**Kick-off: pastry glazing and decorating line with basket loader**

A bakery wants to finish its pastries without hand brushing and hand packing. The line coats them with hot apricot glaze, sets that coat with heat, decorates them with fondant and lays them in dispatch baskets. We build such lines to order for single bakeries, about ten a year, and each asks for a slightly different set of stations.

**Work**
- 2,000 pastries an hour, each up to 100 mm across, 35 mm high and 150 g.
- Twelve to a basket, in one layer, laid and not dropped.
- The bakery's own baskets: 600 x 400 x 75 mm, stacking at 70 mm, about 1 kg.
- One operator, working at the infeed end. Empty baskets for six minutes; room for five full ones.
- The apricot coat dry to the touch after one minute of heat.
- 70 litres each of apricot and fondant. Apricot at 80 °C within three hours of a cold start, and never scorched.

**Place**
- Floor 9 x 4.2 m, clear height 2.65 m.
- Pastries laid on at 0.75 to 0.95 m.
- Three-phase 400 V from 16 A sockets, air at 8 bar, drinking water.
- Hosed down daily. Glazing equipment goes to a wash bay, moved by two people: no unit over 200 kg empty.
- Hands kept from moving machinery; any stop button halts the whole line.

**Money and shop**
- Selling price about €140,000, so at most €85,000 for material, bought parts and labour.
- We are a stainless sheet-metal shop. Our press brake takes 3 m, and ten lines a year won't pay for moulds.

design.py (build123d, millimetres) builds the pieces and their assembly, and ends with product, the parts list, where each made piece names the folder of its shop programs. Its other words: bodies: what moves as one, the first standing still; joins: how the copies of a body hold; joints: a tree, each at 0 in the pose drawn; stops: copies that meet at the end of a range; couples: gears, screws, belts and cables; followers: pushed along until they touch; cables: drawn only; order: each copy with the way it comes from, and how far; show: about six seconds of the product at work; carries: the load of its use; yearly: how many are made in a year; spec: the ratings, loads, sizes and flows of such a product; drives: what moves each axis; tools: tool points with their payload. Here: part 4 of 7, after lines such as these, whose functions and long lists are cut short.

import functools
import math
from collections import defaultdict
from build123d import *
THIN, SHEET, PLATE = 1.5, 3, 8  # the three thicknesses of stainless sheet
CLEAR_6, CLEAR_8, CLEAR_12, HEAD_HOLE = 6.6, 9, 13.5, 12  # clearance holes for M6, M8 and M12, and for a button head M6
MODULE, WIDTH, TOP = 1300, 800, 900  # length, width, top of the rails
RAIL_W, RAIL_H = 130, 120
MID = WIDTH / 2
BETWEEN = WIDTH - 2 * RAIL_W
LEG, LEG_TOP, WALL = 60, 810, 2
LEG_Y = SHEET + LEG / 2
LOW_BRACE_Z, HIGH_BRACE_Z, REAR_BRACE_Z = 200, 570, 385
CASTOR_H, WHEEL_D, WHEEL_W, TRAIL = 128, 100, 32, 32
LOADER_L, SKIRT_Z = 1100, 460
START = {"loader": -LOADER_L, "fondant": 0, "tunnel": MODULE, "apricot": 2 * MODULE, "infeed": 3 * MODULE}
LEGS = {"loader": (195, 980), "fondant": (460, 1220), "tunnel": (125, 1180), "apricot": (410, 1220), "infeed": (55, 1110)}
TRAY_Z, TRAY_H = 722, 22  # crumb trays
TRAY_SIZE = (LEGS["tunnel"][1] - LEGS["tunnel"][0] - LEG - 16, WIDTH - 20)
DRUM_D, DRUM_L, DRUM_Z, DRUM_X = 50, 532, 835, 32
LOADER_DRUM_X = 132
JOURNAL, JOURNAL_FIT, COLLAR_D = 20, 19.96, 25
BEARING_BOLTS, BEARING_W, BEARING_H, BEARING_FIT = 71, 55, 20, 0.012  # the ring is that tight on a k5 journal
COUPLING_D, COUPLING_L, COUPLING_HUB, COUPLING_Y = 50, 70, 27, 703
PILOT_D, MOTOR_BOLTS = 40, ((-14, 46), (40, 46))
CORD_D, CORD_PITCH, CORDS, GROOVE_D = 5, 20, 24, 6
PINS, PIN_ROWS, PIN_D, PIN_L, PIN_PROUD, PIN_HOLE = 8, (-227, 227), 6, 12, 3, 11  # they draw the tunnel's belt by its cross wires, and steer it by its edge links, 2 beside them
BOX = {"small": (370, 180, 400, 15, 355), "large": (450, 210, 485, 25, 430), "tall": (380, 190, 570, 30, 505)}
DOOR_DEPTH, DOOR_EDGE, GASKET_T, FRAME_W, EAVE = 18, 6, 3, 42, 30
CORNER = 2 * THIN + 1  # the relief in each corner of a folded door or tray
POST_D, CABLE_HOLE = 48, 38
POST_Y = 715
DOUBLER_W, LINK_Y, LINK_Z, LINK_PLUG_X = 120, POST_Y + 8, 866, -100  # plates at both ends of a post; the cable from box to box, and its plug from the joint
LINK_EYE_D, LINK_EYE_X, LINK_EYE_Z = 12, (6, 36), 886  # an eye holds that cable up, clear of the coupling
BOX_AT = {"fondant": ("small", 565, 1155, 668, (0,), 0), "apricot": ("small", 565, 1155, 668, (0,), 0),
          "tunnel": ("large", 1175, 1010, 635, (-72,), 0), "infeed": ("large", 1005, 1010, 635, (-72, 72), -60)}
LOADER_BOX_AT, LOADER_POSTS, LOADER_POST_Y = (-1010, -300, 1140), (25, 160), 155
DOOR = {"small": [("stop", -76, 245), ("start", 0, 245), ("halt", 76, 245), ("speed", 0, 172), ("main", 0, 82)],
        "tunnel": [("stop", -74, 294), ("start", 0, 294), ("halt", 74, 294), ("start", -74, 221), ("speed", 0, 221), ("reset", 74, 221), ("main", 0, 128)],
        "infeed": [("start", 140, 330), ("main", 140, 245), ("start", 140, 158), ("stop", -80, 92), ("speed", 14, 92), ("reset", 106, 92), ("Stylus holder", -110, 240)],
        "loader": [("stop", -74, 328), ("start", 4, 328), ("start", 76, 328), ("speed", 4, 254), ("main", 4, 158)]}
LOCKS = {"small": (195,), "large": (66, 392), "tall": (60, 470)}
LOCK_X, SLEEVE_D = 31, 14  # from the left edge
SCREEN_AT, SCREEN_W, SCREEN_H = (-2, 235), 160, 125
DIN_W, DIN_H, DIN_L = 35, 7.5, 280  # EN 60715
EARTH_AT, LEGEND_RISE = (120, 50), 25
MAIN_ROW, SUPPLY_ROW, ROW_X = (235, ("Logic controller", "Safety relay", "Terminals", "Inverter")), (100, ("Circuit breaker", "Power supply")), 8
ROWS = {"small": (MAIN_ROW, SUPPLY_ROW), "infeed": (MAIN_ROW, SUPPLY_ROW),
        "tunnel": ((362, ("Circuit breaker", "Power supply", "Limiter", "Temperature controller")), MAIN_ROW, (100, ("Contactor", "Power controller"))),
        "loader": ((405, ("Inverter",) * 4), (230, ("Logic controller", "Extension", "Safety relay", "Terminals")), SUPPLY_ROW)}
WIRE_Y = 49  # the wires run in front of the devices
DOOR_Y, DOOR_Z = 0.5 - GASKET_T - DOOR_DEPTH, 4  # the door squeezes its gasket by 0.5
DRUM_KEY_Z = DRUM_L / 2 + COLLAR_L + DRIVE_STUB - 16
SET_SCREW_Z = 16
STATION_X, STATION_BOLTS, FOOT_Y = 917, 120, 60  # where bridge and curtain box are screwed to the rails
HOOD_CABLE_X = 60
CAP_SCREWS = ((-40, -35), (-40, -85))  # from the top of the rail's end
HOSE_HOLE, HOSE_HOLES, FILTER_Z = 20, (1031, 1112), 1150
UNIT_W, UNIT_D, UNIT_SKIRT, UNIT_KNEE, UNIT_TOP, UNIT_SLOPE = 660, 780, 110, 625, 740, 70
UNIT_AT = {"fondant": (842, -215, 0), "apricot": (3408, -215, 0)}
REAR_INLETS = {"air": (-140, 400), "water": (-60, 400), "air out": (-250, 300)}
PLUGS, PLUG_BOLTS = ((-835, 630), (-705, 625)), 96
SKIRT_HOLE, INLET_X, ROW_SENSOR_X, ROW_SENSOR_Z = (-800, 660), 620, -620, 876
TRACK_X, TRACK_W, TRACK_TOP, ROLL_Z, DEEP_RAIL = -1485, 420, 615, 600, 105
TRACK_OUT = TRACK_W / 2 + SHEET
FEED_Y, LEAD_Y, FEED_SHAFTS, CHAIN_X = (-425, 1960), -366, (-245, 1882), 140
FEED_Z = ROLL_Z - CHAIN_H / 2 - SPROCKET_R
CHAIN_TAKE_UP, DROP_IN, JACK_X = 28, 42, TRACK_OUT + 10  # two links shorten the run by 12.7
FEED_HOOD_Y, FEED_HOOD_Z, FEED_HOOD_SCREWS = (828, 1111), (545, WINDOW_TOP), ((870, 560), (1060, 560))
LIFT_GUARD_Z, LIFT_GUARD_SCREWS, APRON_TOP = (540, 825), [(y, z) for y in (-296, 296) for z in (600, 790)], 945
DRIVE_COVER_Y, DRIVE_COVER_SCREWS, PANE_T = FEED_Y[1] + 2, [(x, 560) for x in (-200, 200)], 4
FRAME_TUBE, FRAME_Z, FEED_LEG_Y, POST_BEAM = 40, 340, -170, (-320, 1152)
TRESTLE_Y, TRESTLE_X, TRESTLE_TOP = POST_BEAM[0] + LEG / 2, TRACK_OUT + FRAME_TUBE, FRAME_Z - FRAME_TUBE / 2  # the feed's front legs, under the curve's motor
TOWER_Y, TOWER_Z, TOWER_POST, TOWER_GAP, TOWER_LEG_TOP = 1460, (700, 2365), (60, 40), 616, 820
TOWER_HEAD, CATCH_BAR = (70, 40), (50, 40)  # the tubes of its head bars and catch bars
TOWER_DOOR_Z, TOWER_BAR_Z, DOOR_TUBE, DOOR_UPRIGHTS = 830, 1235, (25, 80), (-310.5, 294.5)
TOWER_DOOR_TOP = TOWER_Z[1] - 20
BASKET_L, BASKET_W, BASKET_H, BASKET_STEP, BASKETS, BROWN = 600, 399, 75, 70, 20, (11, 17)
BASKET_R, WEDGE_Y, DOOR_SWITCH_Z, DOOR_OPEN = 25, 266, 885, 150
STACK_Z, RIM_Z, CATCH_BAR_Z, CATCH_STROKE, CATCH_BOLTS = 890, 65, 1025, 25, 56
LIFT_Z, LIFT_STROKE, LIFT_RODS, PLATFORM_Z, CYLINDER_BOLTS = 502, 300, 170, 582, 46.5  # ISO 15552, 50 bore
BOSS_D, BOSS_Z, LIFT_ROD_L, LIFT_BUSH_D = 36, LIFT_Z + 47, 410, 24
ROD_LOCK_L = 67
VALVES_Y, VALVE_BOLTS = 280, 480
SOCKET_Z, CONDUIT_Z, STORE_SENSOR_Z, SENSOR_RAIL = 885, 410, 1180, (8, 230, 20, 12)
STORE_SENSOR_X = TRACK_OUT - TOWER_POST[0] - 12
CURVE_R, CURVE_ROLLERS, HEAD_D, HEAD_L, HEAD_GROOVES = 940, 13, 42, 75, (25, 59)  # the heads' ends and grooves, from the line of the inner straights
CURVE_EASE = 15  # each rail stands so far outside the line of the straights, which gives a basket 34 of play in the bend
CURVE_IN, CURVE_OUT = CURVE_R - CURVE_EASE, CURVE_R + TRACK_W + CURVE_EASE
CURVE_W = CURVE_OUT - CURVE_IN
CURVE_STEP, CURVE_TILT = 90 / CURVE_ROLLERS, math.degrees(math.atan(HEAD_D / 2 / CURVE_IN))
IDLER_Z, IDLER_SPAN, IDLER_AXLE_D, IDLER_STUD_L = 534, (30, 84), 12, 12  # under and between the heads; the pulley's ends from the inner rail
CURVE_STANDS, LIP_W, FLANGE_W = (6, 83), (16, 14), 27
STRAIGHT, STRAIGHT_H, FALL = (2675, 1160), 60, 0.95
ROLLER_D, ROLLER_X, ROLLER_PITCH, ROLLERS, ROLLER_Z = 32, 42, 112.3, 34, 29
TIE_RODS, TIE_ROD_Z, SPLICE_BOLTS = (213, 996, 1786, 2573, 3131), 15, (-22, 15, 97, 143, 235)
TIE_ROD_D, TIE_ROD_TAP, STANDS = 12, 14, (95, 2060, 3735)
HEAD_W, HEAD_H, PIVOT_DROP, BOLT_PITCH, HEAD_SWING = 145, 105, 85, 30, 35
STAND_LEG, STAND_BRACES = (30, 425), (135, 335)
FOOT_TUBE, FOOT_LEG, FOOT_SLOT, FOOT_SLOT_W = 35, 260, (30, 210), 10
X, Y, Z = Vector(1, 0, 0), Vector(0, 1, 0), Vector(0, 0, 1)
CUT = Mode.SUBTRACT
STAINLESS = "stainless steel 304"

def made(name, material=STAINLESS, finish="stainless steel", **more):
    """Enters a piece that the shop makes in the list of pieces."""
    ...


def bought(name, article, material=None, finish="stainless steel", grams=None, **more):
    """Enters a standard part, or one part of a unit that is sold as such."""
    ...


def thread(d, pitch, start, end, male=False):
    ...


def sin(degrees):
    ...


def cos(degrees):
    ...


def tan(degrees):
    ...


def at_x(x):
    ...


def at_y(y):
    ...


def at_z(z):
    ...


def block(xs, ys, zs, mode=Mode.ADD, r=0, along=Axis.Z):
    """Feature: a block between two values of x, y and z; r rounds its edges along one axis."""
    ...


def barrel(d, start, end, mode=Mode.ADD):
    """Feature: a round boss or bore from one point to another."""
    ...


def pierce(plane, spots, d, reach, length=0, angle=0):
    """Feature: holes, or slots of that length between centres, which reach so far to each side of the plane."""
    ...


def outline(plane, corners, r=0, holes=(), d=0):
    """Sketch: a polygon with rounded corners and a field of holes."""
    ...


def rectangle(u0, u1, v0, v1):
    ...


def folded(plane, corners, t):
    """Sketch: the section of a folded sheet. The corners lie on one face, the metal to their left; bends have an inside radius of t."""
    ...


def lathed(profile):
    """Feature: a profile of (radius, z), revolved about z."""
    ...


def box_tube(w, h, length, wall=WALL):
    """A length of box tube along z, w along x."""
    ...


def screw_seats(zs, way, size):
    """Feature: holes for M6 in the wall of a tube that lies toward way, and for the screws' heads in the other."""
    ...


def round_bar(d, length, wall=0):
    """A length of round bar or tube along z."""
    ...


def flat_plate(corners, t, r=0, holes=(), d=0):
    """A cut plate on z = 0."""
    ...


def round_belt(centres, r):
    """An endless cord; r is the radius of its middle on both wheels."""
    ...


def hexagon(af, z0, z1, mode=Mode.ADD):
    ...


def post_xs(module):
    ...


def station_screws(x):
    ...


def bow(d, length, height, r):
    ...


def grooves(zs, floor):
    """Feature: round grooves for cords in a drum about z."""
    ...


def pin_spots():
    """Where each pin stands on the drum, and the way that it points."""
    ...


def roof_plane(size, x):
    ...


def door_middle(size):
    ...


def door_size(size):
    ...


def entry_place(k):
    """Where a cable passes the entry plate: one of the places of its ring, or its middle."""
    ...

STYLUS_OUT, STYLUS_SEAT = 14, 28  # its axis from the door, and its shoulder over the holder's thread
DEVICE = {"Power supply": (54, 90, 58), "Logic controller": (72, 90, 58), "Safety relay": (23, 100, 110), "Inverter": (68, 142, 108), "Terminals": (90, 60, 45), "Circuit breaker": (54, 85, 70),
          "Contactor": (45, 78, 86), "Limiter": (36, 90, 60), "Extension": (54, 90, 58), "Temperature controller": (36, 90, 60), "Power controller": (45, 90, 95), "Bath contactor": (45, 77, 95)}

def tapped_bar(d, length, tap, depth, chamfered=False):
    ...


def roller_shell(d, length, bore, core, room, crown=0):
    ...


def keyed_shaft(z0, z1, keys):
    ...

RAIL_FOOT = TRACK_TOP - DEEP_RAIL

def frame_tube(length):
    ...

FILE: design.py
@made("Feed leg")
def make_feed_leg():
    with BuildPart() as leg:
        add(frame_tube(TRACK_TOP - 10 - TRESTLE_TOP))
        pierce(at_y(0), [(JACK_X - TRACK_OUT - FRAME_TUBE / 2, FEED_Z - TRESTLE_TOP)], CLEAR_8, FRAME_TUBE)  # for the chains' jack screw
    return leg.part


POST_X = LOADER_BOX_AT[0] - LOADER_POST_Y
TRESTLE_SPAN = (-TRESTLE_X - LEG / 2, POST_X - TRACK_X + FRAME_TUBE / 2)


@made("Trestle leg")
def make_trestle_leg():
    return box_tube(LEG, LEG, TRESTLE_TOP - LEG - SHEET)


@made("Trestle beam")
def make_trestle_beam():
    return box_tube(LEG, LEG, TRESTLE_SPAN[1] - TRESTLE_SPAN[0])


@made("Trestle arm")
def make_trestle_arm():
    return frame_tube(FEED_LEG_Y + FRAME_TUBE / 2 - TRESTLE_Y - LEG / 2)


@made("Trestle cap")
def make_trestle_cap():
    """It shuts the ends of the beam, and is the foot of each leg."""
    return flat_plate(rectangle(-LEG / 2, LEG / 2, -LEG / 2, LEG / 2), SHEET, 2 * WALL)


@made("Tower leg")
def make_tower_leg():
    return frame_tube(TOWER_LEG_TOP - SHEET)


@made("Feed brace")
def make_feed_brace():
    return frame_tube(2 * TRACK_OUT)


TIE_TAB_X = LEGS["loader"][0] - LOADER_L - LEG / 2 - 15  # where the feed is bolted to the loader's leg


@made("Post beam")
def make_post_beam():
    with BuildPart() as beam:
        add(frame_tube(POST_BEAM[1] - POST_BEAM[0]))
        screw_seats([VALVES_Y + v - POST_BEAM[0] for v in (-VALVE_BOLTS / 2, VALVE_BOLTS / 2)], Y, FRAME_TUBE)
    return beam.part


@made("Beam arm")
def make_beam_arm():
    return frame_tube(POST_X - TRACK_X - TRACK_OUT - 1.5 * FRAME_TUBE)


@made("Loader tie")
def make_loader_tie():
    return frame_tube(TIE_TAB_X - 15 - POST_X - FRAME_TUBE / 2)


POST_FOOT = FRAME_Z + FRAME_TUBE / 2


@made("Loader post")
def make_loader_post():
    with BuildPart() as post:
        add(round_bar(POST_D, LOADER_BOX_AT[2] - POST_FOOT, WALL))
        pierce(at_x(0), [(0, CONDUIT_Z - POST_FOOT)], HOSE_HOLE, POST_D)
        barrel(CLEAR_12, (0, 0, SOCKET_Z - POST_FOOT), (POST_D, 0, SOCKET_Z - POST_FOOT), CUT)  # behind a socket
    return post.part


SOCKETS = (15, 120)  # along the plate, from the first post: supply and signals for a further module


@made("Socket plate")
def make_socket_plate():
    apart = LOADER_POSTS[1] - LOADER_POSTS[0]
    with BuildPart() as plate:
        add(flat_plate(rectangle(-15, apart + 15, -62, 62), PLATE, 3, [(u, v) for u in SOCKETS for v in (-PLUG_BOLTS / 2, PLUG_BOLTS / 2)], 6))  # tapped M6
        pierce(at_z(0), [(0, 0), (apart, 0)], CLEAR_12, 2 * PLATE)
    return plate.part


VALVE_YS = [(k - 2.5) * 85 for k in range(6)]


@bought("Valve island", "valve island, six 3/2 solenoid valves 24 V 1 W with throttles, 8 bar, with vent valve and 12 sensor inputs", "aluminium", "#c8d0e8 paint", 2600, threads=[thread(6, 1, (0, y, 0), (0, y, -24)) for y in (-VALVE_BOLTS / 2, VALVE_BOLTS / 2)])
def make_valve_island():
    with BuildPart() as island:
        block((-25, 25), (-270, 270), (-40, 0), r=4)
        for y in VALVE_YS:
            block((-25, 50), (y - 22, y + 22), (-85, -38), r=4)
        pierce(at_z(0), [(0, -VALVE_BOLTS / 2), (0, VALVE_BOLTS / 2)], 6, 24)
    return island.part


# ---------------------------------------------------------------- Lift, tower and catches

def cylinder_bolts():
    return [(u * CYLINDER_BOLTS / 2, v * CYLINDER_BOLTS / 2) for u in (-1, 1) for v in (-1, 1)]


@made("Lift bridge")
def make_lift_bridge():
    """It carries the cylinder and the guides of the platform"""
    half = LIFT_RODS + 35
    with BuildPart() as bridge:
        add(flat_plate([(-TRACK_OUT, -70), (-60, -70), (-35, -half), (35, -half), (60, -70), (TRACK_OUT, -70), (TRACK_OUT, 70), (60, 70), (35, half), (-35, half), (-60, 70), (-TRACK_OUT, 70)], PLATE, 5, cylinder_bolts(), CLEAR_8))
        pierce(at_z(0), [(0, 0)], 40.4, 2 * PLATE)
        pierce(at_z(0), [(0, -LIFT_RODS), (0, LIFT_RODS)], LIFT_BUSH_D, 2 * PLATE)  # reamed
    return bridge.part


CYLINDER = "ISO air cylinder 50 x 300, magnetic piston, 1178 N at 6 bar, with three reed switches and a spring-applied rod lock of 1400 N"


@bought("Lift cylinder", CYLINDER, "aluminium", "anodised aluminium", 2750, threads=[thread(8, 1.25, (x, y, 0), (x, y, -16)) for x, y in cylinder_bolts()])
def make_lift_cylinder():
    """Without air the lock grips the rod"""
    head = -ROD_LOCK_L
    with BuildPart() as body:
        block((-35, 35), (-35, 35), (head, 0), r=6)
        for z in (head - 33, head - 406):
            block((-32.5, 32.5), (-32.5, 32.5), (z, z + 33), r=6)
        block((-29, 29), (-29, 29), (head - 380, head - 30), r=10)
        barrel(40, (0, 0, 0), (0, 0, 26.8))
        barrel(20.1, (0, 0, head - 40), (0, 0, 27), CUT)
        barrel(50, (0, 0, head - 373), (0, 0, head - 33), CUT)
        pierce(at_z(0), cylinder_bolts(), 8, 16)
    return body.part


@bought("Lift piston", CYLINDER, "chromed steel C45", "chrome", 1280, threads=[thread(16, 1.5, (0, 0, 37), (0, 0, 69), True)])
def make_lift_piston():
    low = -ROD_LOCK_L - 373
    with BuildPart() as rod:
        lathed([(0, low), (24.95, low), (24.95, low + 40), (10, low + 40), (10, 37), (8, 37), (8, 69), (0, 69)])
    return rod.part


@made("Platform boss")
def make_platform_boss():
    return round_bar(BOSS_D, PLATFORM_Z - BOSS_Z, (BOSS_D - 16) / 2)  # tapped M16 x 1.5: the rod is turned in it until the platform takes the stack's weight


@made("Platform")
def make_platform():
    return flat_plate(rectangle(-100, 100, -250, 250), PLATE, 15, [(0, -90), (0, 90)], 100)


@made("Lift rod")
def make_lift_rod():
    return keyed_shaft(0, LIFT_ROD_L, ())


@bought("Lift bush", "flanged polymer bush 20 x 24 x 36", "acetal (POM)", "#d8c890 plastic", 9)
def make_lift_bush():
    with BuildPart() as bush:
        lathed([(10.2, -34), (LIFT_BUSH_D / 2 + 0.04, -34), (LIFT_BUSH_D / 2 + 0.04, 0), (15, 0), (15, 2), (10.2, 2)])
    return bush.part


POST_OFF = (TRACK_OUT - TOWER_POST[0] / 2, TOWER_GAP / 2 + TOWER_POST[1] / 2)  # the middles of the tower's posts


@made("Tower post")
def make_tower_post():
    return box_tube(*TOWER_POST, TOWER_Z[1] - TOWER_Z[0])


@made("Tower head bar")
def make_tower_head_bar():
    return box_tube(*TOWER_HEAD, 2 * POST_OFF[0] - TOWER_POST[0])


@made("Tower side bar")
def make_tower_side_bar():
    return box_tube(*TOWER_POST, TOWER_GAP)


@made("Tower guide")
def make_tower_guide():
    return flat_plate(rectangle(-45, 45, TOWER_DOOR_Z, TOWER_Z[1]), SHEET, 3)


POST_FACE = TOWER_GAP / 2 + TOWER_POST[1]  # the outer faces of the posts, from the tower's middle
LEG_OUT, GUIDE_GAP = TRACK_OUT + FRAME_TUBE, 2 * (POST_OFF[1] - 25 - 45)


@made("Tower apron")
def make_tower_apron():
    """It shuts the lift in, in front and behind, up to the catches"""
    half = TRACK_OUT - TOWER_POST[0]
    return flat_plate(rectangle(-half, half, TOWER_Z[0], APRON_TOP), THIN, 1)


@made("Side apron")
def make_side_apron():
    return flat_plate(rectangle(-GUIDE_GAP / 2, GUIDE_GAP / 2, TOWER_DOOR_Z, TOWER_Z[1]), THIN, 1)  # between the tower's guides


@made("Catch cover")
def make_catch_cover():
    """It shuts the opening between an apron and the catch bar. The catch's cylinder stands in its notch, and the finger, drawn back, ends 2 before it"""
    half, inner, low, top = TRACK_OUT - 2 * WALL, POST_FACE + 10, APRON_TOP - 5, CATCH_BAR_Z - CATCH_BAR[0] / 2
    with BuildPart() as cover:
        extrude(folded(at_x(-half), [(-POST_FACE, low), (-inner, low), (-inner, top)], THIN), amount=2 * half, dir=X)
        block((-43, 43), (-inner - 3, 1 - inner), (top - 46, top + 1), CUT)
    return cover.part


def tower_panel(holes=()):
    """On the posts, from the catch bar to the tower's head: it keeps hands from the stack, and from the catches below"""
    return flat_plate(rectangle(-170, 170, CATCH_BAR_Z + CATCH_BAR[0] / 2, TOWER_DOOR_TOP), THIN, 1, holes, 18)


@made("Front tower panel")
def make_front_tower_panel():
    return tower_panel([(STORE_SENSOR_X, STORE_SENSOR_Z)])  # the store sensor fills the hole


@made("Rear tower panel")
def make_rear_tower_panel():
    return tower_panel()


@made("Lift guard")
def make_lift_guard():
    """It fills each side between the tower's legs, from the rail to the door"""
    low, top = LIFT_GUARD_Z
    with BuildPart() as guard:
        extrude(folded(at_y(1 - TOWER_GAP / 2), [(TRACK_OUT + 1, low), (LEG_OUT, low), (LEG_OUT, top), (TRACK_OUT + 1, top)], THIN), amount=TOWER_GAP - 2, dir=Y)
        pierce(at_x(LEG_OUT), LIFT_GUARD_SCREWS, CLEAR_8, SHEET)
    return guard.part


@made("Feed hood")
def make_feed_hood():
    """A tunnel from the tower to the shuttle's guard"""
    half, (low, top) = TRACK_OUT + THIN, FEED_HOOD_Z
    with BuildPart() as hood:
        extrude(folded(at_y(FEED_HOOD_Y[0]), [(half, low), (half, top), (-half, top), (-half, low)], THIN), amount=FEED_HOOD_Y[1] - FEED_HOOD_Y[0], dir=Y)
        pierce(at_x(0), FEED_HOOD_SCREWS, CLEAR_6, TRACK_W)
    return hood.part


@made("Drive cover")
def make_drive_cover():
    """It lies on the rails behind the tower, over the driving sprockets"""
    front = TOWER_Y + POST_FACE
    with BuildPart() as cover:
        extrude(folded(at_x(-TRACK_OUT), [(front, TOWER_Z[0] + 10), (front, TRACK_TOP), (DRIVE_COVER_Y, TRACK_TOP), (DRIVE_COVER_Y, RAIL_FOOT)], THIN), amount=2 * TRACK_OUT, dir=X)
        pierce(at_y(DRIVE_COVER_Y), DRIVE_COVER_SCREWS, CLEAR_8, SHEET)
    return cover.part


@made("Drive floor")
def make_drive_floor():
    return flat_plate(rectangle(SHEET - TRACK_W / 2, TRACK_W / 2 - SHEET, TOWER_Y + POST_OFF[1], FEED_Y[1]), THIN, 3)  # under the driving sprockets


@made("Sensor rail")
def make_sensor_rail():
    return bow(*SENSOR_RAIL)


@bought("Door pane", "polycarbonate pane 4, clear, cut to 590 x 1450", "PC", "clear", 4100)
def make_door_pane():
    """It is bonded behind the door's three bars with elastic MS polymer, which lets it grow, and keeps hands from the stack, the lift and the catches"""
    return flat_plate(rectangle(-295, 295, TOWER_DOOR_Z + 5, TOWER_DOOR_TOP - 60), PANE_T, 5)  # the door is lifted 16 off its hinges, under the tower's side bar


@made("Tower door upright")
def make_tower_door_upright():
    return box_tube(*DOOR_TUBE, TOWER_DOOR_TOP - TOWER_DOOR_Z)


@bought("Door switch", "coded safety switch 24 V, two channels, with a holding magnet of 50 N, on a weld-on bracket", STAINLESS, grams=150)
def make_door_switch():
    with BuildPart() as switch:
        block((-40, 0), (-25, 0), (-44, 44), r=2, along=Axis.Y)
    return switch.part


@bought("Door key", "coded actuator for the safety switch, on a weld-on bracket", STAINLESS, grams=90)
def make_door_key():
    with BuildPart() as key:
        block((0.5, 20), (-22, 0), (-44, 44), r=2, along=Axis.Y)
    return key.part


@made("Tower door bar")
def make_tower_door_bar():
    return box_tube(DOOR_TUBE[0], 60, DOOR_UPRIGHTS[1] - DOOR_UPRIGHTS[0] - DOOR_TUBE[1])


@made("Tower door head")
def make_tower_door_head():
    return box_tube(*DOOR_TUBE, DOOR_UPRIGHTS[1] - DOOR_UPRIGHTS[0] - DOOR_TUBE[1])


@made("Catch bar")
def make_catch_bar():
    with BuildPart() as bar:
        add(box_tube(*CATCH_BAR, 2 * TRACK_OUT))
        screw_seats([TRACK_OUT + u for u in (-CATCH_BOLTS / 2, CATCH_BOLTS / 2)], -X, CATCH_BAR[0])
    return bar.part


CATCH = "guided twin-rod air cylinder 20 x 25, spring extended, 260 N at 6 bar, with reed switch"


@bought("Catch cylinder", CATCH, "aluminium", "anodised aluminium", 520, threads=[thread(6, 1, (x, 0, 0), (x, 0, -13)) for x in (-CATCH_BOLTS / 2, CATCH_BOLTS / 2)])
def make_catch_cylinder():
    """Its top on z = 0, the rods along +y"""
    with BuildPart() as body:
        block((-42, 42), (-70, 16), (-44, 0), r=3, along=Axis.Y)
        for x in (-22, 22):
            barrel(12.1, (x, -30, -28), (x, 17, -28), CUT)
            barrel(20, (x, -60, -28), (x, -25, -28), CUT)
        pierce(at_z(0), [(-CATCH_BOLTS / 2, 0), (CATCH_BOLTS / 2, 0)], 6, 13)
    return body.part


YOKE_Y, YOKE_BOLTS = 49, 70


@bought("Catch yoke", CATCH, STAINLESS, "bright steel", 330, threads=[thread(6, 1, (x, YOKE_Y, -45), (x, YOKE_Y, -33)) for x in (-YOKE_BOLTS / 2, YOKE_BOLTS / 2)])
def make_catch_yoke():
    with BuildPart() as yoke:
        block((-42, 42), (YOKE_Y - 7, YOKE_Y + 7), (-45, -8), r=2)
        for x in (-22, 22):
            barrel(12, (x, -30, -28), (x, YOKE_Y, -28))
            barrel(19.9, (x, -35, -28), (x, -25, -28))
        pierce(at_z(-45), [(-YOKE_BOLTS / 2, YOKE_Y), (YOKE_BOLTS / 2, YOKE_Y)], 6, 12)
    return yoke.part


@made("Catch finger")
def make_catch_finger():
    return flat_plate(rectangle(-110, 110, -12, 29), SHEET, 4, [(-YOKE_BOLTS / 2, 0), (YOKE_BOLTS / 2, 0)], CLEAR_6)


def basket():
    w, l = BASKET_W / 2, BASKET_L / 2
    with BuildPart() as part:
        block((-w, w), (-l, l), (BASKET_H - BASKET_STEP + 1, BASKET_H), r=BASKET_R)
        block((40 - w, w - 40), (-l, l), (0, RIM_Z), CUT)  # the corner posts and the rim are left
        block((-w, w), (40 - l, l - 40), (0, RIM_Z), CUT)
        block((12 - w, w - 12), (12 - l, l - 12), (0, RIM_Z), r=BASKET_R - 12)
        block((16 - w, w - 16), (16 - l, l - 16), (4, BASKET_H), CUT, BASKET_R - 16)
        block((11 - w, w - 11), (11 - l, l - 11), (BASKET_STEP, BASKET_H), CUT, BASKET_R - 11)
        block((-55, 55), (-l, l), (28, 54), CUT)  # hand holes
        with BuildSketch(at_y(0)):
            with Locations((-115, 36), (115, 36)):
                with GridLocations(26, 24, 3, 2):
                    Rectangle(18, 16)
        extrude(amount=l, both=True, mode=CUT)
        with BuildSketch(at_x(0)):
            with Locations((0, 36)):
                with GridLocations(100, 24, 5, 2):
                    Rectangle(76, 15)
        extrude(amount=w, both=True, mode=CUT)
    return part.part


@bought("Black basket", "stacking bakery basket 600 x 400 x 75, black", "HDPE", "#1c1c20 plastic", 950, prop=True)
def make_black_basket():
    return basket()


@bought("Brown basket", "stacking bakery basket 600 x 400 x 75, brown", "HDPE", "#5e2a24 plastic", 950, prop=True)
def make_brown_basket():
    return basket()


# ---------------------------------------------------------------- Curve: about its centre, starting along +x

def roller_angles():
    return [(k + 0.5) * CURVE_STEP for k in range(CURVE_ROLLERS)]


def axle_z(r):
    """The rollers' axes fall outward, so that their tops lie level."""
    return ROLL_Z - r * tan(CURVE_TILT)


def curve_rail(r, axle_r):
    with BuildPart() as band:
        revolve(outline(Plane.XZ, rectangle(r, r + SHEET, RAIL_FOOT, TRACK_TOP - SHEET)), Axis.Z, 90)
        for a in roller_angles():
            way = Vector(cos(a), sin(a))
            barrel(CLEAR_8, way * (r - 5) + Z * axle_z(axle_r), way * (r + 8) + Z * axle_z(axle_r), CUT)
    return band.part


@made("Inner curve rail")
def make_inner_curve_rail():
    return curve_rail(CURVE_IN - SHEET, CURVE_IN)


@made("Outer curve rail")
def make_outer_curve_rail():
    return curve_rail(CURVE_OUT, CURVE_OUT)


def lip(r0, r1):
    with BuildPart() as part:
        revolve(outline(Plane.XZ, rectangle(r0, r1, 0, SHEET)), Axis.Z, 90)
    return part.part


@made("Inner lip")
def make_inner_lip():
    return lip(CURVE_IN - LIP_W[0], CURVE_IN)


@made("Outer lip")
def make_outer_lip():
    """Its inner edge runs out in line with the straight's rail, and leads a basket's corner onto it."""
    mouth = CURVE_OUT - CURVE_EASE
    with BuildPart() as part:
        with BuildSketch() as bend:
            Circle(CURVE_OUT)
            Rectangle(3 * CURVE_OUT, 2 * mouth, mode=Mode.INTERSECT)
        add(lip(mouth - CURVE_EASE, CURVE_OUT + LIP_W[1]))
        extrude(bend.sketch, amount=SHEET, mode=CUT)
    return part.part


@made("Inner curve flange")
def make_inner_curve_flange():
    return lip(CURVE_IN, CURVE_IN + FLANGE_W)


@made("Outer curve flange")
def make_outer_curve_flange():
    return lip(CURVE_OUT - CURVE_EASE - FLANGE_W, CURVE_OUT)


@made("Curve tab")
def make_curve_tab():
    return flat_plate(rectangle(-15, 15 + CURVE_EASE, -15, 15), SHEET, 1, [(0, 0)], CLEAR_6)


TAPERED = "tapered curve roller 42 to 62 x 450, two-groove head, ball bearings, axle tapped M8"
AXLE_END = (CURVE_W - 0.02, 0, axle_z(CURVE_OUT) - axle_z(CURVE_IN))
CURVE_GROOVES, CURVE_HEAD_L = [CURVE_EASE + z for z in HEAD_GROOVES], CURVE_EASE + HEAD_L  # in line with the lead roller's


@bought("Curve axle", TAPERED, STAINLESS, grams=420, threads=[thread(8, 1.25, (0, 0, 0), (16, 0, 0)), thread(8, 1.25, AXLE_END, (CURVE_W - 16, 0, AXLE_END[2]))])
def make_curve_axle():
    end = Vector(AXLE_END)
    with BuildPart() as axle:
        barrel(14, end * 0.005, end * 0.995)
        for at, way in ((Vector(), X), (end, -X)):
            barrel(17, at, at + way * 3)
            barrel(8, at, at + way * 16, CUT)
    return axle.part


@bought("Curve roller", TAPERED, STAINLESS, "bright steel", 520)
def make_curve_roller():
    r = HEAD_D / 2
    with BuildPart() as roller:
        lathed([(7.05, 3.4), (r - 2, 3.4), (r, 6), (r, CURVE_HEAD_L), (r - 4, CURVE_HEAD_L), (r - 4, CURVE_W - 3.4), (7.05, CURVE_W - 3.4)])
        grooves(CURVE_GROOVES, r - CORD_D)
    return roller.part


@bought("Curve sleeve", TAPERED, "PP", "#23262e plastic", 260)
def make_curve_sleeve():
    r, end = HEAD_D / 2, CURVE_W - 5
    with BuildPart() as sleeve:
        lathed([(r - 4, CURVE_HEAD_L), (r + CURVE_HEAD_L * tan(CURVE_TILT), CURVE_HEAD_L), (r + end * tan(CURVE_TILT), end), (r - 4, end)])
    return sleeve.part


# A round belt bears 5 degrees between its wheels, and the rollers fan out by 6.9: so each link goes over a pulley at half that angle
IDLER = "two-groove idler pulley 42 for round belts of 5, ball bearings, on a stub axle tapped M8"


@bought("Idler stud", "weld stud M8 x 12, stainless, ISO 13918 PT", STAINLESS, grams=5, threads=[thread(8, 1.25, (0, 0, 1), (0, 0, IDLER_STUD_L), True)])
def make_idler_stud():
    with BuildPart() as stud:
        lathed([(0, 0), (4.5, 0), (4.5, 1), (4, 1), (4, IDLER_STUD_L), (0, IDLER_STUD_L)])
    return stud.part


@bought("Idler axle", IDLER, STAINLESS, grams=115, threads=[thread(8, 1.25, (0, 0, 2), (0, 0, IDLER_STUD_L + 4))])
def make_idler_axle():
    (near, far), r = IDLER_SPAN, IDLER_AXLE_D / 2
    with BuildPart() as axle:
        hexagon(22, 0, 12)
        lathed([(0, 12), (9, 12), (9, near - 0.3), (r, near - 0.3), (r, far + 0.3), (9, far + 0.3), (9, far + 3), (0, far + 3)])
        barrel(8, (0, 0, 0), (0, 0, IDLER_STUD_L + 4), CUT)
        barrel(10, (0, 0, 0), (0, 0, 2), CUT)
    return axle.part


@bought("Idler pulley", IDLER, "PA6", "black plastic", 110)
def make_idler_pulley():
    with BuildPart() as pulley:
        lathed(rectangle(IDLER_AXLE_D / 2 + 0.05, HEAD_D / 2, *IDLER_SPAN))
        grooves(CURVE_GROOVES, HEAD_D / 2 - CORD_D)
    return pulley.part


LINK_R = (HEAD_D - CORD_D) / 2  # the link belts are fitted with a stretch of 6%


def groove_at(angle, groove, idler=False):
    """The middle of a groove of the roller or idler at that angle."""
    r = CURVE_IN + CURVE_GROOVES[groove]
    return Vector(r * cos(angle), r * sin(angle), IDLER_Z if idler else axle_z(r))


def link_span(groove):
    return (groove_at(CURVE_STEP / 2, groove, True) - groove_at(0, groove)).length


@bought("Lead belt", "round drive belt 5 mm, endless, 329 long", "TPU", "#c8c8c0 plastic", 8)
def make_lead_belt():
    return round_belt((groove_at(CURVE_STEP, 0) - groove_at(0, 0)).length, LINK_R)


@bought("Inner link belt", "round drive belt 5 mm, endless, 248 long", "TPU", "#c8c8c0 plastic", 6)
def make_inner_link_belt():
    return round_belt(link_span(0), LINK_R)


@bought("Outer link belt", "round drive belt 5 mm, endless, 250 long", "TPU", "#c8c8c0 plastic", 6)
def make_outer_link_belt():
    return round_belt(link_span(1), LINK_R)

# ---------------------------------------------------------------- Straight: from its start, the underside of the rails on z = 0

def roller_xs():
    return [ROLLER_X + k * ROLLER_PITCH for k in range(ROLLERS)]


def straight_holes(x0, x1):
    """The holes between those two places: for axles, and for screws."""
    screws = [(x, TIE_ROD_Z) for x in TIE_RODS] + [(STRAIGHT[0] + u, ROLLER_Z) for u in SPLICE_BOLTS]
    return [(x, ROLLER_Z) for x in roller_xs() if x0 < x < x1], [(x, z) for x, z in screws if x0 < x < x1]


def straight_rail(side, x0, x1):
    """side: -1 in front, 1 at the rear."""
    corners, (axles, screws) = [(side * (TRACK_W / 2 - FLANGE_W), 0), (side * TRACK_OUT, 0), (side * TRACK_OUT, STRAIGHT_H)], straight_holes(x0, x1)
    with BuildPart() as part:
        extrude(folded(at_x(x0), corners[::side], SHEET), amount=x1 - x0, dir=X)
        pierce(at_y(side * TRACK_OUT), axles, 8.4, SHEET + 1)
        pierce(at_y(side * TRACK_OUT), screws, CLEAR_6, SHEET + 1)
    return part.part


@made("Long front track rail")
def make_long_front_track_rail():
    return straight_rail(-1, 0, STRAIGHT[0])


@made("Long rear track rail")
def make_long_rear_track_rail():
    return straight_rail(1, 0, STRAIGHT[0])


@made("Short front track rail")
def make_short_front_track_rail():
    return straight_rail(-1, STRAIGHT[0], sum(STRAIGHT))


@made("Short rear track rail")
def make_short_rear_track_rail():
    return straight_rail(1, STRAIGHT[0], sum(STRAIGHT))


@made("Splice plate")
def make_splice_plate():
    x0, x1 = STRAIGHT[0] + SPLICE_BOLTS[0] - 15, STRAIGHT[0] + SPLICE_BOLTS[-1] + 15
    axles, screws = straight_holes(x0, x1)
    with BuildPart() as plate:
        add(flat_plate(rectangle(x0, x1, 8, 50), SHEET, 2, screws, CLEAR_6))
        pierce(at_z(0), axles, 8.4, 2 * SHEET)
    return plate.part


@made("Tie rod")
def make_tie_rod():
    return tapped_bar(TIE_ROD_D, TRACK_W, 6, TIE_ROD_TAP)


ROLLER = "gravity conveyor roller 32 x 412, stainless, ball bearings, axle 8"


@bought("Roller axle", ROLLER, STAINLESS, grams=170)
def make_roller_axle():
    with BuildPart() as axle:
        barrel(8, (0, 0, -TRACK_OUT - 4), (0, 0, TRACK_OUT + 4))
        barrel(12, (0, 0, 14 - TRACK_W / 2), (0, 0, TRACK_W / 2 - 14))
    return axle.part


@bought("Roller", ROLLER, STAINLESS, "#dcdad4 steel", 420)
def make_roller():
    return roller_shell(ROLLER_D, TRACK_W - 7, 8, 12, TRACK_W - 28)


# ---------------------------------------------------------------- Stands

@made("Stand head")
def make_stand_head():
    """Its pivot is the y axis, its outer face on y = 0."""
    w, low = HEAD_W / 2, PIVOT_DROP - HEAD_H
    with BuildPart() as head:
        extrude(folded(at_x(-w), [(30, PIVOT_DROP), (0, PIVOT_DROP), (0, low)], SHEET), amount=HEAD_W, dir=X)
        for side in (-1, 1):
            extrude(outline(at_y(0), [(side * w, PIVOT_DROP - 38), (side * w, low), (side * 24, low)]), amount=2 * SHEET, both=True, mode=CUT)
        pierce(at_y(0), [(0, 0)], CLEAR_8, 2 * SHEET)
        with BuildSketch(Plane.XY.rotated((0, -HEAD_SWING, 0))):  # the curved slot
            with Locations((BOLT_PITCH, 0)):
                Rectangle(CLEAR_8, 4 * SHEET)
        revolve(axis=Axis((0, 0, 0), -Y), revolution_arc=180 - 2 * HEAD_SWING, mode=CUT)
        pierce(at_y(0), [(side * BOLT_PITCH * cos(HEAD_SWING), BOLT_PITCH * sin(HEAD_SWING)) for side in (-1, 1)], CLEAR_8, 2 * SHEET)
    return head.part


def stand_bolts():
    """Below the underside of the rails: two for the head, two for the foot."""
    return [PIVOT_DROP - BOLT_PITCH, PIVOT_DROP], [STAND_LEG[1] - 22 - BOLT_PITCH, STAND_LEG[1] - 22]


@made("Stand leg")
def make_stand_leg():
    with BuildPart() as leg:
        add(frame_tube(STAND_LEG[1] - STAND_LEG[0]))
        for drop in sum(stand_bolts(), []):
            barrel(CLEAR_8, (0, 0, STAND_LEG[1] - drop), (0, -FRAME_TUBE, STAND_LEG[1] - drop), CUT)
    return leg.part


@made("Foot leg")
def make_foot_leg():
    with BuildPart() as leg:
        add(box_tube(FOOT_TUBE, FOOT_TUBE, FOOT_LEG))
        pierce(at_y(-FOOT_TUBE / 2), [(0, sum(FOOT_SLOT) / 2)], FOOT_SLOT_W, SHEET, FOOT_SLOT[1] - FOOT_SLOT[0], 90)
    return leg.part


@made("Floor plate")
def make_floor_plate():
    with BuildPart() as plate:
        add(flat_plate(rectangle(-68, 68, -26, 26), SHEET, 3))
        pierce(at_z(0), [(-44, 0), (44, 0)], 12, 2 * SHEET, 14)
    return plate.part


@made("Nut strip")
def make_nut_strip():
    return flat_plate(rectangle(-12, 12, -30, 30), PLATE, 2, [(0, -BOLT_PITCH / 2), (0, BOLT_PITCH / 2)], 8)  # tapped M8


@made("Stand brace")
def make_stand_brace():
    return box_tube(30, 30, TRACK_W - 2 * FRAME_TUBE)


# ---------------------------------------------------------------- How it goes together

places, bodies = defaultdict(list), defaultdict(list, frame=[])
joins, joints, couples, followers, drives, stops, cables = [], [], [], [], [], [], []


def on(origin, z=Z, x=None):
    """A place: the piece's origin, and where its z and x point."""
    return Location(Plane(origin=origin, z_dir=z, x_dir=x or (Y if abs(Vector(z).X) > 0.9 else X)))


def listed(vector):
    return [round(v, 4) for v in vector]


class Job:
    """A group that is built aside, in coordinates of its own. It notes each copy's place, body, joins and way in."""

    def __init__(self, name, frame=Location(), body="frame"):
        self.name, self.frame, self.body, self.steps = name, frame, body, []

    def point(self, p):
        return listed((self.frame * Pos(Vector(p))).position)

    def way(self, v):
        return listed(Vector(self.point(v)) - self.frame.position)

    def copy(self, piece, place, body=None):
        places[piece].append(self.frame * (place if isinstance(place, Location) else Pos(place)))
        name = f"{piece}-{len(places[piece])}"
        bodies[body or self.body].append(name)
        return name

    def step(self, names, way, travel):
        if isinstance(way, str):
            self.steps.append({"put": names, "in_place": way})
        elif isinstance(way, list):
            self.steps.append({"put": names, "path": [self.way(move) for move in way]})
        else:
            self.steps.append({"put": names, "from": self.way(way), "travel": travel})

    def put(self, piece, place, way=Z, travel=100, body=None, **joined):
        name = self.copy(piece, place, body)
        self.step([name], way, travel)
        for how, others in joined.items():
            joins.extend([name, other, how] for other in ([others] if isinstance(others, str) else others))
        return name

    def unit(self, parts, way=Z, travel=100):
        """The parts of one bought unit, each as (piece, place) or (piece, place, body)."""
        names = [self.copy(*part) for part in parts]
        self.step(names, way, travel)
        return names

    def screws(self, piece, spots, axis, body=None, travel=70):
        """Screws whose heads bear at those spots and point along axis."""
        return self.unit([(piece, on(spot, axis), body) for spot in spots], axis, travel)

    def bolt(self, piece, spots, axis, grip, travel=70):
        """Screws through that thickness, each with a lock nut."""
        self.screws(piece, spots, axis, travel=travel)
        self.screws("Lock nut", [Vector(spot) - axis * grip for spot in spots], -axis, travel=14)

    def weld_nuts(self, spots, axis, host, piece="Weld nut"):
        """Nuts on the back of a sheet, which faces along axis."""
        for name in self.screws(piece, spots, axis, travel=20):
            joins.append([name, host, "weld"])

    def group(self, name, place=Location(), body=None):
        return Job(f"{self.name} {name}", self.frame * place, body or self.body)

    def within(self, place):
        """The same group, seen from another place."""
        job = Job(self.name, self.frame * place, self.body)
        job.steps = self.steps
        return job

    def fit(self, job, way=Z, travel=100):
        self.steps.append({"group": job.name, "steps": job.steps})
        self.step([f"@{job.name}"], way, travel)

    def joint(self, name, kind, at, axis, parent="frame", **more):
        joints.append({"name": name, "type": kind, "on": parent, "moves": name, "at": self.point(at), "axis": self.way(axis), **more})

    def hose(self, d, finish, *through):
        """A cable that hangs free: each point is (place, direction) or (place, direction, body)."""
        cables.append({"d": d, "finish": finish, "through": [[p[2] if len(p) > 2 else self.body, self.point(p[0]), self.way(Vector(p[1]).normalized())] for p in through]})

    def wire(self, d, finish, *corners):
        """A cable that is laid straight from corner to corner."""
        self.hose(d, finish, *bends(d, corners))


def bends(d, corners):
    """The points of a cable along those corners, with bends of 3.3 diameters."""
    points = [Vector(c) for c in corners]
    points = [points[0], *(b for a, b in zip(points, points[1:]) if (b - a).length > 0.5)]
    runs = [b - a for a, b in zip(points, points[1:])]
    through = [(points[0], runs[0])]
    for k, (corner, a, b) in enumerate(zip(points[1:], runs, runs[1:])):
        room = min(a.length * (0.49 if k else 0.95), b.length * (0.49 if k < len(runs) - 2 else 0.95))
        back = min(3.3 * d * tan(a.get_angle(b) / 2), room)
        if back > 0.5:
            through += [(corner - a.normalized() * back, a), (corner + b.normalized() * back, b)]
    return [*through, (points[-1], runs[-1])]


def castor(job, x, y, brake, swivel=0):
    seat = job.within(Pos(x, y, 0) * Rot(0, 0, swivel))
    return seat.unit([("Brake castor fork" if brake else "Castor fork", (0, 0, CASTOR_H)), ("Castor wheel", on((TRAIL, 0, WHEEL_D / 2), Y))], -Z, 60)


def bearing(job, at, axis, x, body, shaft):
    """A flange bearing whose back lies at that point, pushed over the end of a shaft."""
    place = on(at, axis, x)
    housing, ring = job.unit([("Bearing housing", place), ("Bearing ring", place, body)], axis, 120)
    joins.append([ring, shaft, "press"])  # the ring's own collar locks it as well
    return housing


def weld_frame(job, module, front, rear, brace):
    """Two rails on four legs, TIG welded."""
    length, (left, right) = LOADER_L if module == "loader" else MODULE, LEGS[module]
    legs = {}
    for x in (left, right):
        trestle = job.group(f"trestle {x}")
        for y in (LEG_Y, WIDTH - LEG_Y):
            legs[x, y] = trestle.put("Loader leg" if module == "loader" else "Leg", Pos(x, y, CASTOR_H + PLATE) * Rot(0, 0, 180 * (y > MID)), Z)
            foot = trestle.group(f"foot {y}")
            plate = foot.put("Foot plate", (x, y, CASTOR_H))
            foot.weld_nuts([(x, y, CASTOR_H + PLATE)], Z, plate, "Stem nut")
            trestle.fit(foot, -Z)
            joins.append([plate, legs[x, y], "weld"])
            if module == "loader":
                trestle.put("Skirt strip", Pos(x, y, 0) * Rot(0, 0, 180 * (y > MID)) * on((0, SHEET + PLATE - LEG / 2, 0), -Y), Z, 340, weld=legs[x, y])
        for z in (LOW_BRACE_Z, HIGH_BRACE_Z):
            trestle.put("Cross brace", on((x, LEG_Y + LEG / 2, z), Y), X, weld=[legs[x, LEG_Y], legs[x, WIDTH - LEG_Y]])
        job.fit(trestle, Z, 900)
    job.put(brace, on((left + LEG / 2, WIDTH - LEG_Y, REAR_BRACE_Z), X), Y, weld=[legs[x, WIDTH - LEG_Y] for x in (left, right)])
    rails = []
    for piece, y, side in ((front, 0, 1), (rear, WIDTH, -1)):
        side_job = job.group(f"rail {y}")
        rails.append(side_job.put(piece, (0, y, TOP)))
        side_job.put("Lug", on((length - DRUM_X - 56, y + side * (RAIL_W - SHEET - 10), DRUM_Z), X, -side * Y), -Z, weld=rails[-1])
        if module == "loader":
            side_job.put("Skirt end", on((length - SHEET * (side > 0), y, 0), side * X, side * Y), X, weld=rails[-1])
        elif side < 0:
            for x in post_xs(module):
                side_job.put("Rail doubler", (x, POST_Y, TOP - SHEET - PLATE), -Z, 130, weld=rails[-1])
            side_job.put("Cable eye", (0, LINK_Y, LINK_EYE_Z), -Z, weld=rails[-1])
        if module != "infeed" and side < 0:
            side_job.put("Link plug", (length + LINK_PLUG_X, LINK_Y, LINK_Z), -Z, weld=rails[-1])
        if module in ("fondant", "apricot"):
            side_job.weld_nuts([(x, y + side * v, TOP - SHEET) for x, v in station_screws(STATION_X)], -Z, rails[-1])
        outside = {("infeed", -1): [(INLET_X + u, TOP - RAIL_H / 2) for u in (-PLUG_BOLTS / 2, PLUG_BOLTS / 2)],
                   ("loader", 1): [(x + LOADER_L, z + v) for x, z in PLUGS for v in (-PLUG_BOLTS / 2, PLUG_BOLTS / 2)]}.get((module, side), [])
        outside += [(MODULE + x, TOP + z) for x, z in CAP_SCREWS if module == "infeed"]
        if outside:
            side_job.weld_nuts([(x, y + side * SHEET, z) for x, z in outside], side * Y, rails[-1])
        job.fit(side_job, Z, 500)
        joins.extend([rails[-1], legs[x, y + side * LEG_Y], "weld"] for x in (left, right))
    return rails, legs


def fit_drive(job, module, drum, head_drum=None):
    """Castors, both drums in their bearings, take-ups and the gear motor."""
    length, head_x = (LOADER_L, LOADER_DRUM_X) if module == "loader" else (MODULE, DRUM_X)
    for x in LEGS[module]:
        castor(job, x, LEG_Y, True, 180 * ((module, x) == ("fondant", LEGS["fondant"][0])))  # that one is turned out of the pump unit's way
        castor(job, x, WIDTH - LEG_Y, False)
    head, tail, drums, set_x = f"{module} belt", f"{module} tail drum", [], head_x - JOURNAL_FIT / 2 - 10
    for body, x, way in ((head, head_x, -X), (tail, length - DRUM_X, X)):
        roll = job.group(f"drum {x}")
        place = on((x, MID, DRUM_Z), Y)
        drums.append(roll.put(head_drum if head_drum and body == head else drum, place, body=body))
        if head_drum and body == head:
            for spot, out in pin_spots():
                roll.within(place).put("Drive pin", on(spot - out * (PIN_L - PIN_PROUD), out, Z), out, 20, body, press=drums[-1])
        for side in (-1, 1):
            bearing(roll, (x, MID + side * (BETWEEN / 2 + SHEET), DRUM_Z), side * Y, X, body, drums[-1])
        if body == head:
            roll.put("Key", on((x, MID + DRUM_KEY_Z, DRUM_Z), Y), X, 30, body, press=drums[-1])  # a keyway P9
            roll.unit([("Coupling", on((x, COUPLING_Y, DRUM_Z), Y), body), ("Coupling disc", on((x, COUPLING_Y, DRUM_Z), Y), body), ("Coupling", on((x, COUPLING_Y + COUPLING_L, DRUM_Z), -Y), body)], Y, 80)
            roll.screws("Set screw", [(set_x, COUPLING_Y + SET_SCREW_Z, DRUM_Z)], -X, body)
        job.fit(roll, way, 200)
        for side in (-1, 1):
            job.screws("Button screw M6x12", [(x, MID + side * BETWEEN / 2, DRUM_Z + z) for z in (-BEARING_BOLTS / 2, BEARING_BOLTS / 2)], -side * Y)
        job.joint(body, "hinge", (x, MID, DRUM_Z), -Y)
    take_up = length - DRUM_X - BEARING_W / 2 - 40
    job.unit([("Bolt M8x40", on((take_up, MID + side * (BETWEEN / 2 + SHEET + 10), DRUM_Z), -X)) for side in (-1, 1)], [-45 * X, -75 * Z])
    flange = on((head_x, WIDTH, DRUM_Z), Y, X)
    motor = job.unit([("Belt motor", flange), ("Belt motor shaft", flange, head)], Y, 120)
    job.bolt("Bolt M6x16", [(head_x + u, WIDTH + 6, DRUM_Z + v) for u, v in MOTOR_BOLTS], Y, 6 + SHEET, 120)
    job.screws("Set screw", [(set_x, COUPLING_Y + COUPLING_L - SET_SCREW_Z, DRUM_Z)], -X, head)
    drives.append({"joint": head, "by": motor, "rated": 18, "peak": 30, "speed": 207})
    return head, tail, drums


def belt_couple(head, tail, drums, belt, **more):
    couples.append({"follows": tail, "drive": head, "between": drums, "belt": belt, **more})


def close_corners(job, host, w, h):
    """Fills the four reliefs of a door or tray that lies on z = 0."""
    for u in (CORNER - w, w - CORNER):
        for v in (CORNER - h, h - CORNER):
            job.put("Corner filler", (u / 2, v / 2, 0), -Z, 30, weld=host)


def sensor(job, at, axis, x=None):
    """A sensor screwed into the lug whose outer face lies there."""
    return job.put("Sensor", on(at, axis, x), axis, 20)


# Control boxes

EARTH = "#a8c020 rubber"
HINGE_X, HINGE_Y = 4.3 - DOOR_EDGE, -10  # from the right edge of the box
# What is wired to what, wherever both lie in one box
POWER_LINKS = (("Circuit breaker", "Power supply"), ("Circuit breaker", "Inverter"), ("Circuit breaker", "Contactor"), ("Contactor", "Power controller"), ("Contactor", "Bath contactor"))
SIGNAL_LINKS = (("Power supply", "Logic controller"), ("Power supply", "Safety relay"), ("Power supply", "Limiter"), ("Logic controller", "Terminals"), ("Logic controller", "Extension"),
                ("Logic controller", "Inverter"), ("Logic controller", "Temperature controller"), ("Temperature controller", "Power controller"), ("Temperature controller", "Bath contactor"))
STOP_LINKS = (("Safety relay", "Terminals"), ("Safety relay", "Logic controller"), ("Safety relay", "Extension"), ("Safety relay", "Inverter"), ("Safety relay", "Limiter"), ("Limiter", "Contactor"))


def hinge_places(size):
    return [Pos(BOX[size][0] / 2 + HINGE_X, HINGE_Y, z) for z in (60, BOX[size][4] - 70)]


def weld_box(job, size, kind):
    """The shell with its sides, front, rails, lock lugs and hinge pins, TIG welded and ground."""
    width, depth = BOX[size][:2]
    box, name = job.group("box shell"), size.capitalize()
    body = box.put(f"{kind} box shell", (0, 0, 0))
    box.put(f"{kind} box doubler", (0, 0, THIN), -Y, 250, weld=body)
    for z, _ in ROWS[kind.lower()]:
        box.put("Mounting rail", on((ROW_X, depth - THIN, z), -Y), -Y, 300, weld=body)
    sides = [box.put(f"{name} box side", on((x, 0, 0), X), way, weld=body) for x, way in ((-width / 2, -X), (width / 2 - THIN, X))]
    front = box.put(f"{name} box front", on((0, THIN, 0), -Y), [-40 * Z, -100 * Y], weld=[body, *sides])
    for z in LOCKS[size]:
        box.put("Lug", on((LOCK_X - width / 2, 0, z), -Y), -Y, weld=front)
    for place in hinge_places(size):
        box.put("Hinge pin", place, -Y, weld=front)
    job.fit(box, Z, 100)
    return body, front


def device(job, kind, plane):
    """One device in a panel, with what holds it from behind."""
    parts, behind = {"stop": (["Stop button", "Stop disc"], "Contact block"), "start": (["Start button"], "Contact block"), "halt": (["Halt button"], "Contact block"),
                     "reset": (["Reset button"], "Contact block"), "speed": (["Speed knob", "Speed dial"], "Step contacts"), "main": (["Main switch knob", "Main switch plate"], "Switch body"),
                     "keypad": (["Keypad", "Display"], "Panel nut"), "screen": (["Touch panel", "Touch screen"], "Panel nut"), "air switch": (["Air switch"], "Panel nut"),
                     "gauge": (["Pressure gauge"], "Panel nut")}.get(kind, ([kind], "Panel nut"))
    front = job.unit([(part, Location(plane)) for part in parts], plane.z_dir, 45)
    if kind in ("keypad", "screen"):
        joins.append([*front, "glue"])
    job.put(behind, Location(plane), -plane.z_dir, 36)


class Panel:
    """The devices on the mounting rails of a box, and the wires that run in front of them."""

    def __init__(self, job, rows, middle, back):
        self.job, self.back, self.middles, self.taken = job, back, defaultdict(list), defaultdict(int)
        for k, (z, names) in enumerate(rows, len(places["Mounting rail"]) - len(rows) + 1):
            x = middle - DIN_L / 2 + 1
            for name in names:
                self.middles[name].append(Vector(x + DEVICE[name][0] / 2, back, z))
                job.put(name, on(self.middles[name][-1], -Y), -Y, 220, snap=f"Mounting rail-{k}")
                x += DEVICE[name][0] + 2
        for links, d, finish in ((POWER_LINKS, 4, "black rubber"), (SIGNAL_LINKS, 3, "blue rubber"), (STOP_LINKS, 3, "red rubber")):
            for a, b in links:
                for k in range(len(self.middles[b]) if self.middles[a] else 0):
                    job.wire(d, finish, *self.to(a)[::-1], *self.to(b, k))

    def to(self, name, k=0, y=WIRE_Y):
        """The last two corners of a wire that ends on the next free terminal of a device."""
        n = self.taken[name, k]
        self.taken[name, k] += 1
        end = self.middles[name][k] + Vector(6 * (n // 5 % 3 - 1), -DIN_H - DEVICE[name][2], 6 * (n % 5 - 2))
        return [Vector(end.X, y, end.Z), end]

    def under(self, name, k=0, deep=24):
        """Where a cable leaves the underside of a device."""
        return self.middles[name][k] - Vector(0, deep, DEVICE[name][1] / 2)


def equip_box(job, size, kind, front, lamp_x, posts):
    """Gasket, lamp, electrics and door. Gives the electrics."""
    width, depth, _, _, height = BOX[size]
    job.put(f"{size.capitalize()} gasket", on((0, 0, 0), -Y), -Y, glue=front)
    job.unit([("Cable entry", (x, y, 0)) for x, y in posts], [60 * Z, -300 * Y])
    roof = roof_plane(size, lamp_x)
    job.put("Roof lamp", Location(roof), roof.z_dir)
    job.put("Panel nut", Location(roof), [roof.z_dir * -20, (200 - roof.origin.Z) * Z, -250 * Y])
    electrics = Panel(job, ROWS[kind], ROW_X, depth - THIN)
    leaf = job.group("door")
    outside = leaf.within(on((0, DOOR_Y, door_middle(size)), Y))
    panel = outside.put(f"{kind.capitalize()} door", (0, 0, 0), -Y)
    close_corners(outside, panel, *door_size(size))
    for place in hinge_places(size):
        leaf.put("Hinge socket", place, X, weld=panel)
    for z in LOCKS[size]:
        leaf.put("Lock sleeve", on((LOCK_X - width / 2, DOOR_Y + THIN, z), Y), Y, weld=panel)
    leaf.put("Earth stud", on((EARTH_AT[0], DOOR_Y + THIN, EARTH_AT[1]), Y), Y, weld=panel)
    fitted = [*DOOR[kind], *([("screen", *SCREEN_AT)] if kind == "infeed" else [])]
    for what, u, z in fitted:
        device(leaf, what, Plane(origin=(u, DOOR_Y, z), x_dir=X, z_dir=-Y))
        if what in ("start", "halt", "reset"):
            leaf.put("Legend plate", on((u, DOOR_Y, z + LEGEND_RISE), -Y), -Y, 20, glue=panel)
        if what == "Stylus holder":
            leaf.put("Stylus", (u, DOOR_Y - STYLUS_OUT, z + STYLUS_SEAT), [115 * Z, -100 * Y], rests="Stylus holder-1")
    job.fit(leaf, [16 * Z, -200 * Y])
    job.screws("Door lock", [(LOCK_X - width / 2, DOOR_Y, z) for z in LOCKS[size]], -Y)
    for what, u, z in fitted:  # the door's wires: the main switch lies between terminals and breaker, the stop button goes to the safety relay, the rest to the controller
        if what == "main":
            for side, name in ((8, "Terminals"), (-8, "Circuit breaker")):
                job.wire(7, "black rubber", (u + side, DOOR_Y + 58, z), (u + side, WIRE_Y + 13, z), *electrics.to(name, y=WIRE_Y + 13))
        elif what != "Stylus holder":
            finish, name = ("red rubber", "Safety relay") if what == "stop" else ("blue rubber", "Logic controller")
            job.wire(3, finish, (u, DOOR_Y + (14 if what == "screen" else 47), z), (u, WIRE_Y, z), *electrics.to(name))
    job.wire(3, EARTH, (EARTH_AT[0], DOOR_Y + THIN + 12, EARTH_AT[1]), (EARTH_AT[0], WIRE_Y, EARTH_AT[1]), *electrics.to("Terminals"))
    lamp = roof.origin - roof.z_dir * 14
    for u, name, finish in ((4, "Logic controller", "blue rubber"), (-4, "Power supply", "white rubber")):  # the lamp's two leads
        job.wire(3, finish, lamp + u * X, lamp + u * X - roof.z_dir * 25, (lamp_x + u, WIRE_Y, height - 10), *electrics.to(name))
    return electrics


def module_box(job, module):
    size, x, z, front = BOX_AT[module][:4]
    return job.within(Pos(x, front, z))


def weld_module_box(job, module, rear_rail, kind):
    size = BOX_AT[module][0]
    posts = [job.put("Long post" if size == "small" else "Short post", (x, POST_Y, TOP), Z, weld=rear_rail) for x in post_xs(module)]
    body, front = weld_box(module_box(job, module), size, kind)
    joins.extend([body, post, "weld"] for post in posts)
    return front


def down_the_post(module, start, place, z):
    """The corners of a cable from a device in a box to a height inside the rear rail, in the coordinates of the line."""
    _, x, floor, front = BOX_AT[module][:4]
    start, post = start + Vector(START[module] + x, front, floor), Vector(START[module] + post_xs(module)[0], POST_Y) + entry_place(place)
    return [start, (start.X, start.Y, floor + 50), post + Z * (floor + 42), post + Z * z]


panels = {}


def equip_module_box(job, module, front):
    size, _, _, box_y, posts, lamp_x = BOX_AT[module]
    panels[module] = equip_box(module_box(job, module), size, "small" if size == "small" else module, front, lamp_x, [(x, POST_Y - box_y) for x in posts])
    job.unit([("Rail grommet", (x, POST_Y, TOP - SHEET)) for x in [*post_xs(module), *[HOOD_CABLE_X] * (module == "tunnel")]], -Z, 12)
    x, y = START[module] + 180, POST_Y + entry_place(5).Y
    line.wire(8, "grey rubber", *down_the_post(module, panels[module].under("Inverter"), 5, 842), (x, y, 842), (x, y, 757), (x, WIDTH + 27, 757))


# Modules

def weld_tray_slides(job, module, legs):
    left, right = LEGS[module]
    return [job.put("Tray slide", place, way, 60, weld=[legs[x, LEG_Y], legs[x, WIDTH - LEG_Y]]) for x, place, way in
            ((left, Pos(left + LEG / 2, SHEET, TRAY_Z), X), (right, Pos(right - LEG / 2, WIDTH - SHEET, TRAY_Z) * Rot(0, 0, 180), -X))]


def fit_tray(job, module, slides):
    middle, tray = sum(LEGS[module]) / 2, job.group("tray")
    pan_copy = tray.put("Crumb tray", (middle, MID, TRAY_Z))
    close_corners(tray.within(Pos(middle, MID, TRAY_Z)), pan_copy, *TRAY_SIZE)
    tray.put("Handle", on((middle, 10, TRAY_Z + 13), -Y), -Y, weld=pan_copy)
    job.fit(tray, -Y, 850)
    joins.extend([pan_copy, slide, "rests"] for slide in slides)


def station_feet(job):
    return [job.put("Station foot", place) for place in (Pos(STATION_X, FOOT_Y, TOP), Pos(STATION_X, WIDTH - FOOT_Y, TOP) * Rot(0, 0, 180))]


def screw_down(job, station):
    job.fit(station, [20 * Z, -900 * Y])
    for side in (-1, 1):
        job.unit([("Bolt M6x12", (x, MID + side * (MID - y), TOP + SHEET)) for x, y in station_screws(STATION_X)], [16 * Z, side * 150 * Y])


def air_outlet(module):
    return Vector(UNIT_AT[module]) + Vector(REAR_INLETS["air out"][0], UNIT_D + 33, REAR_INLETS["air out"][1])
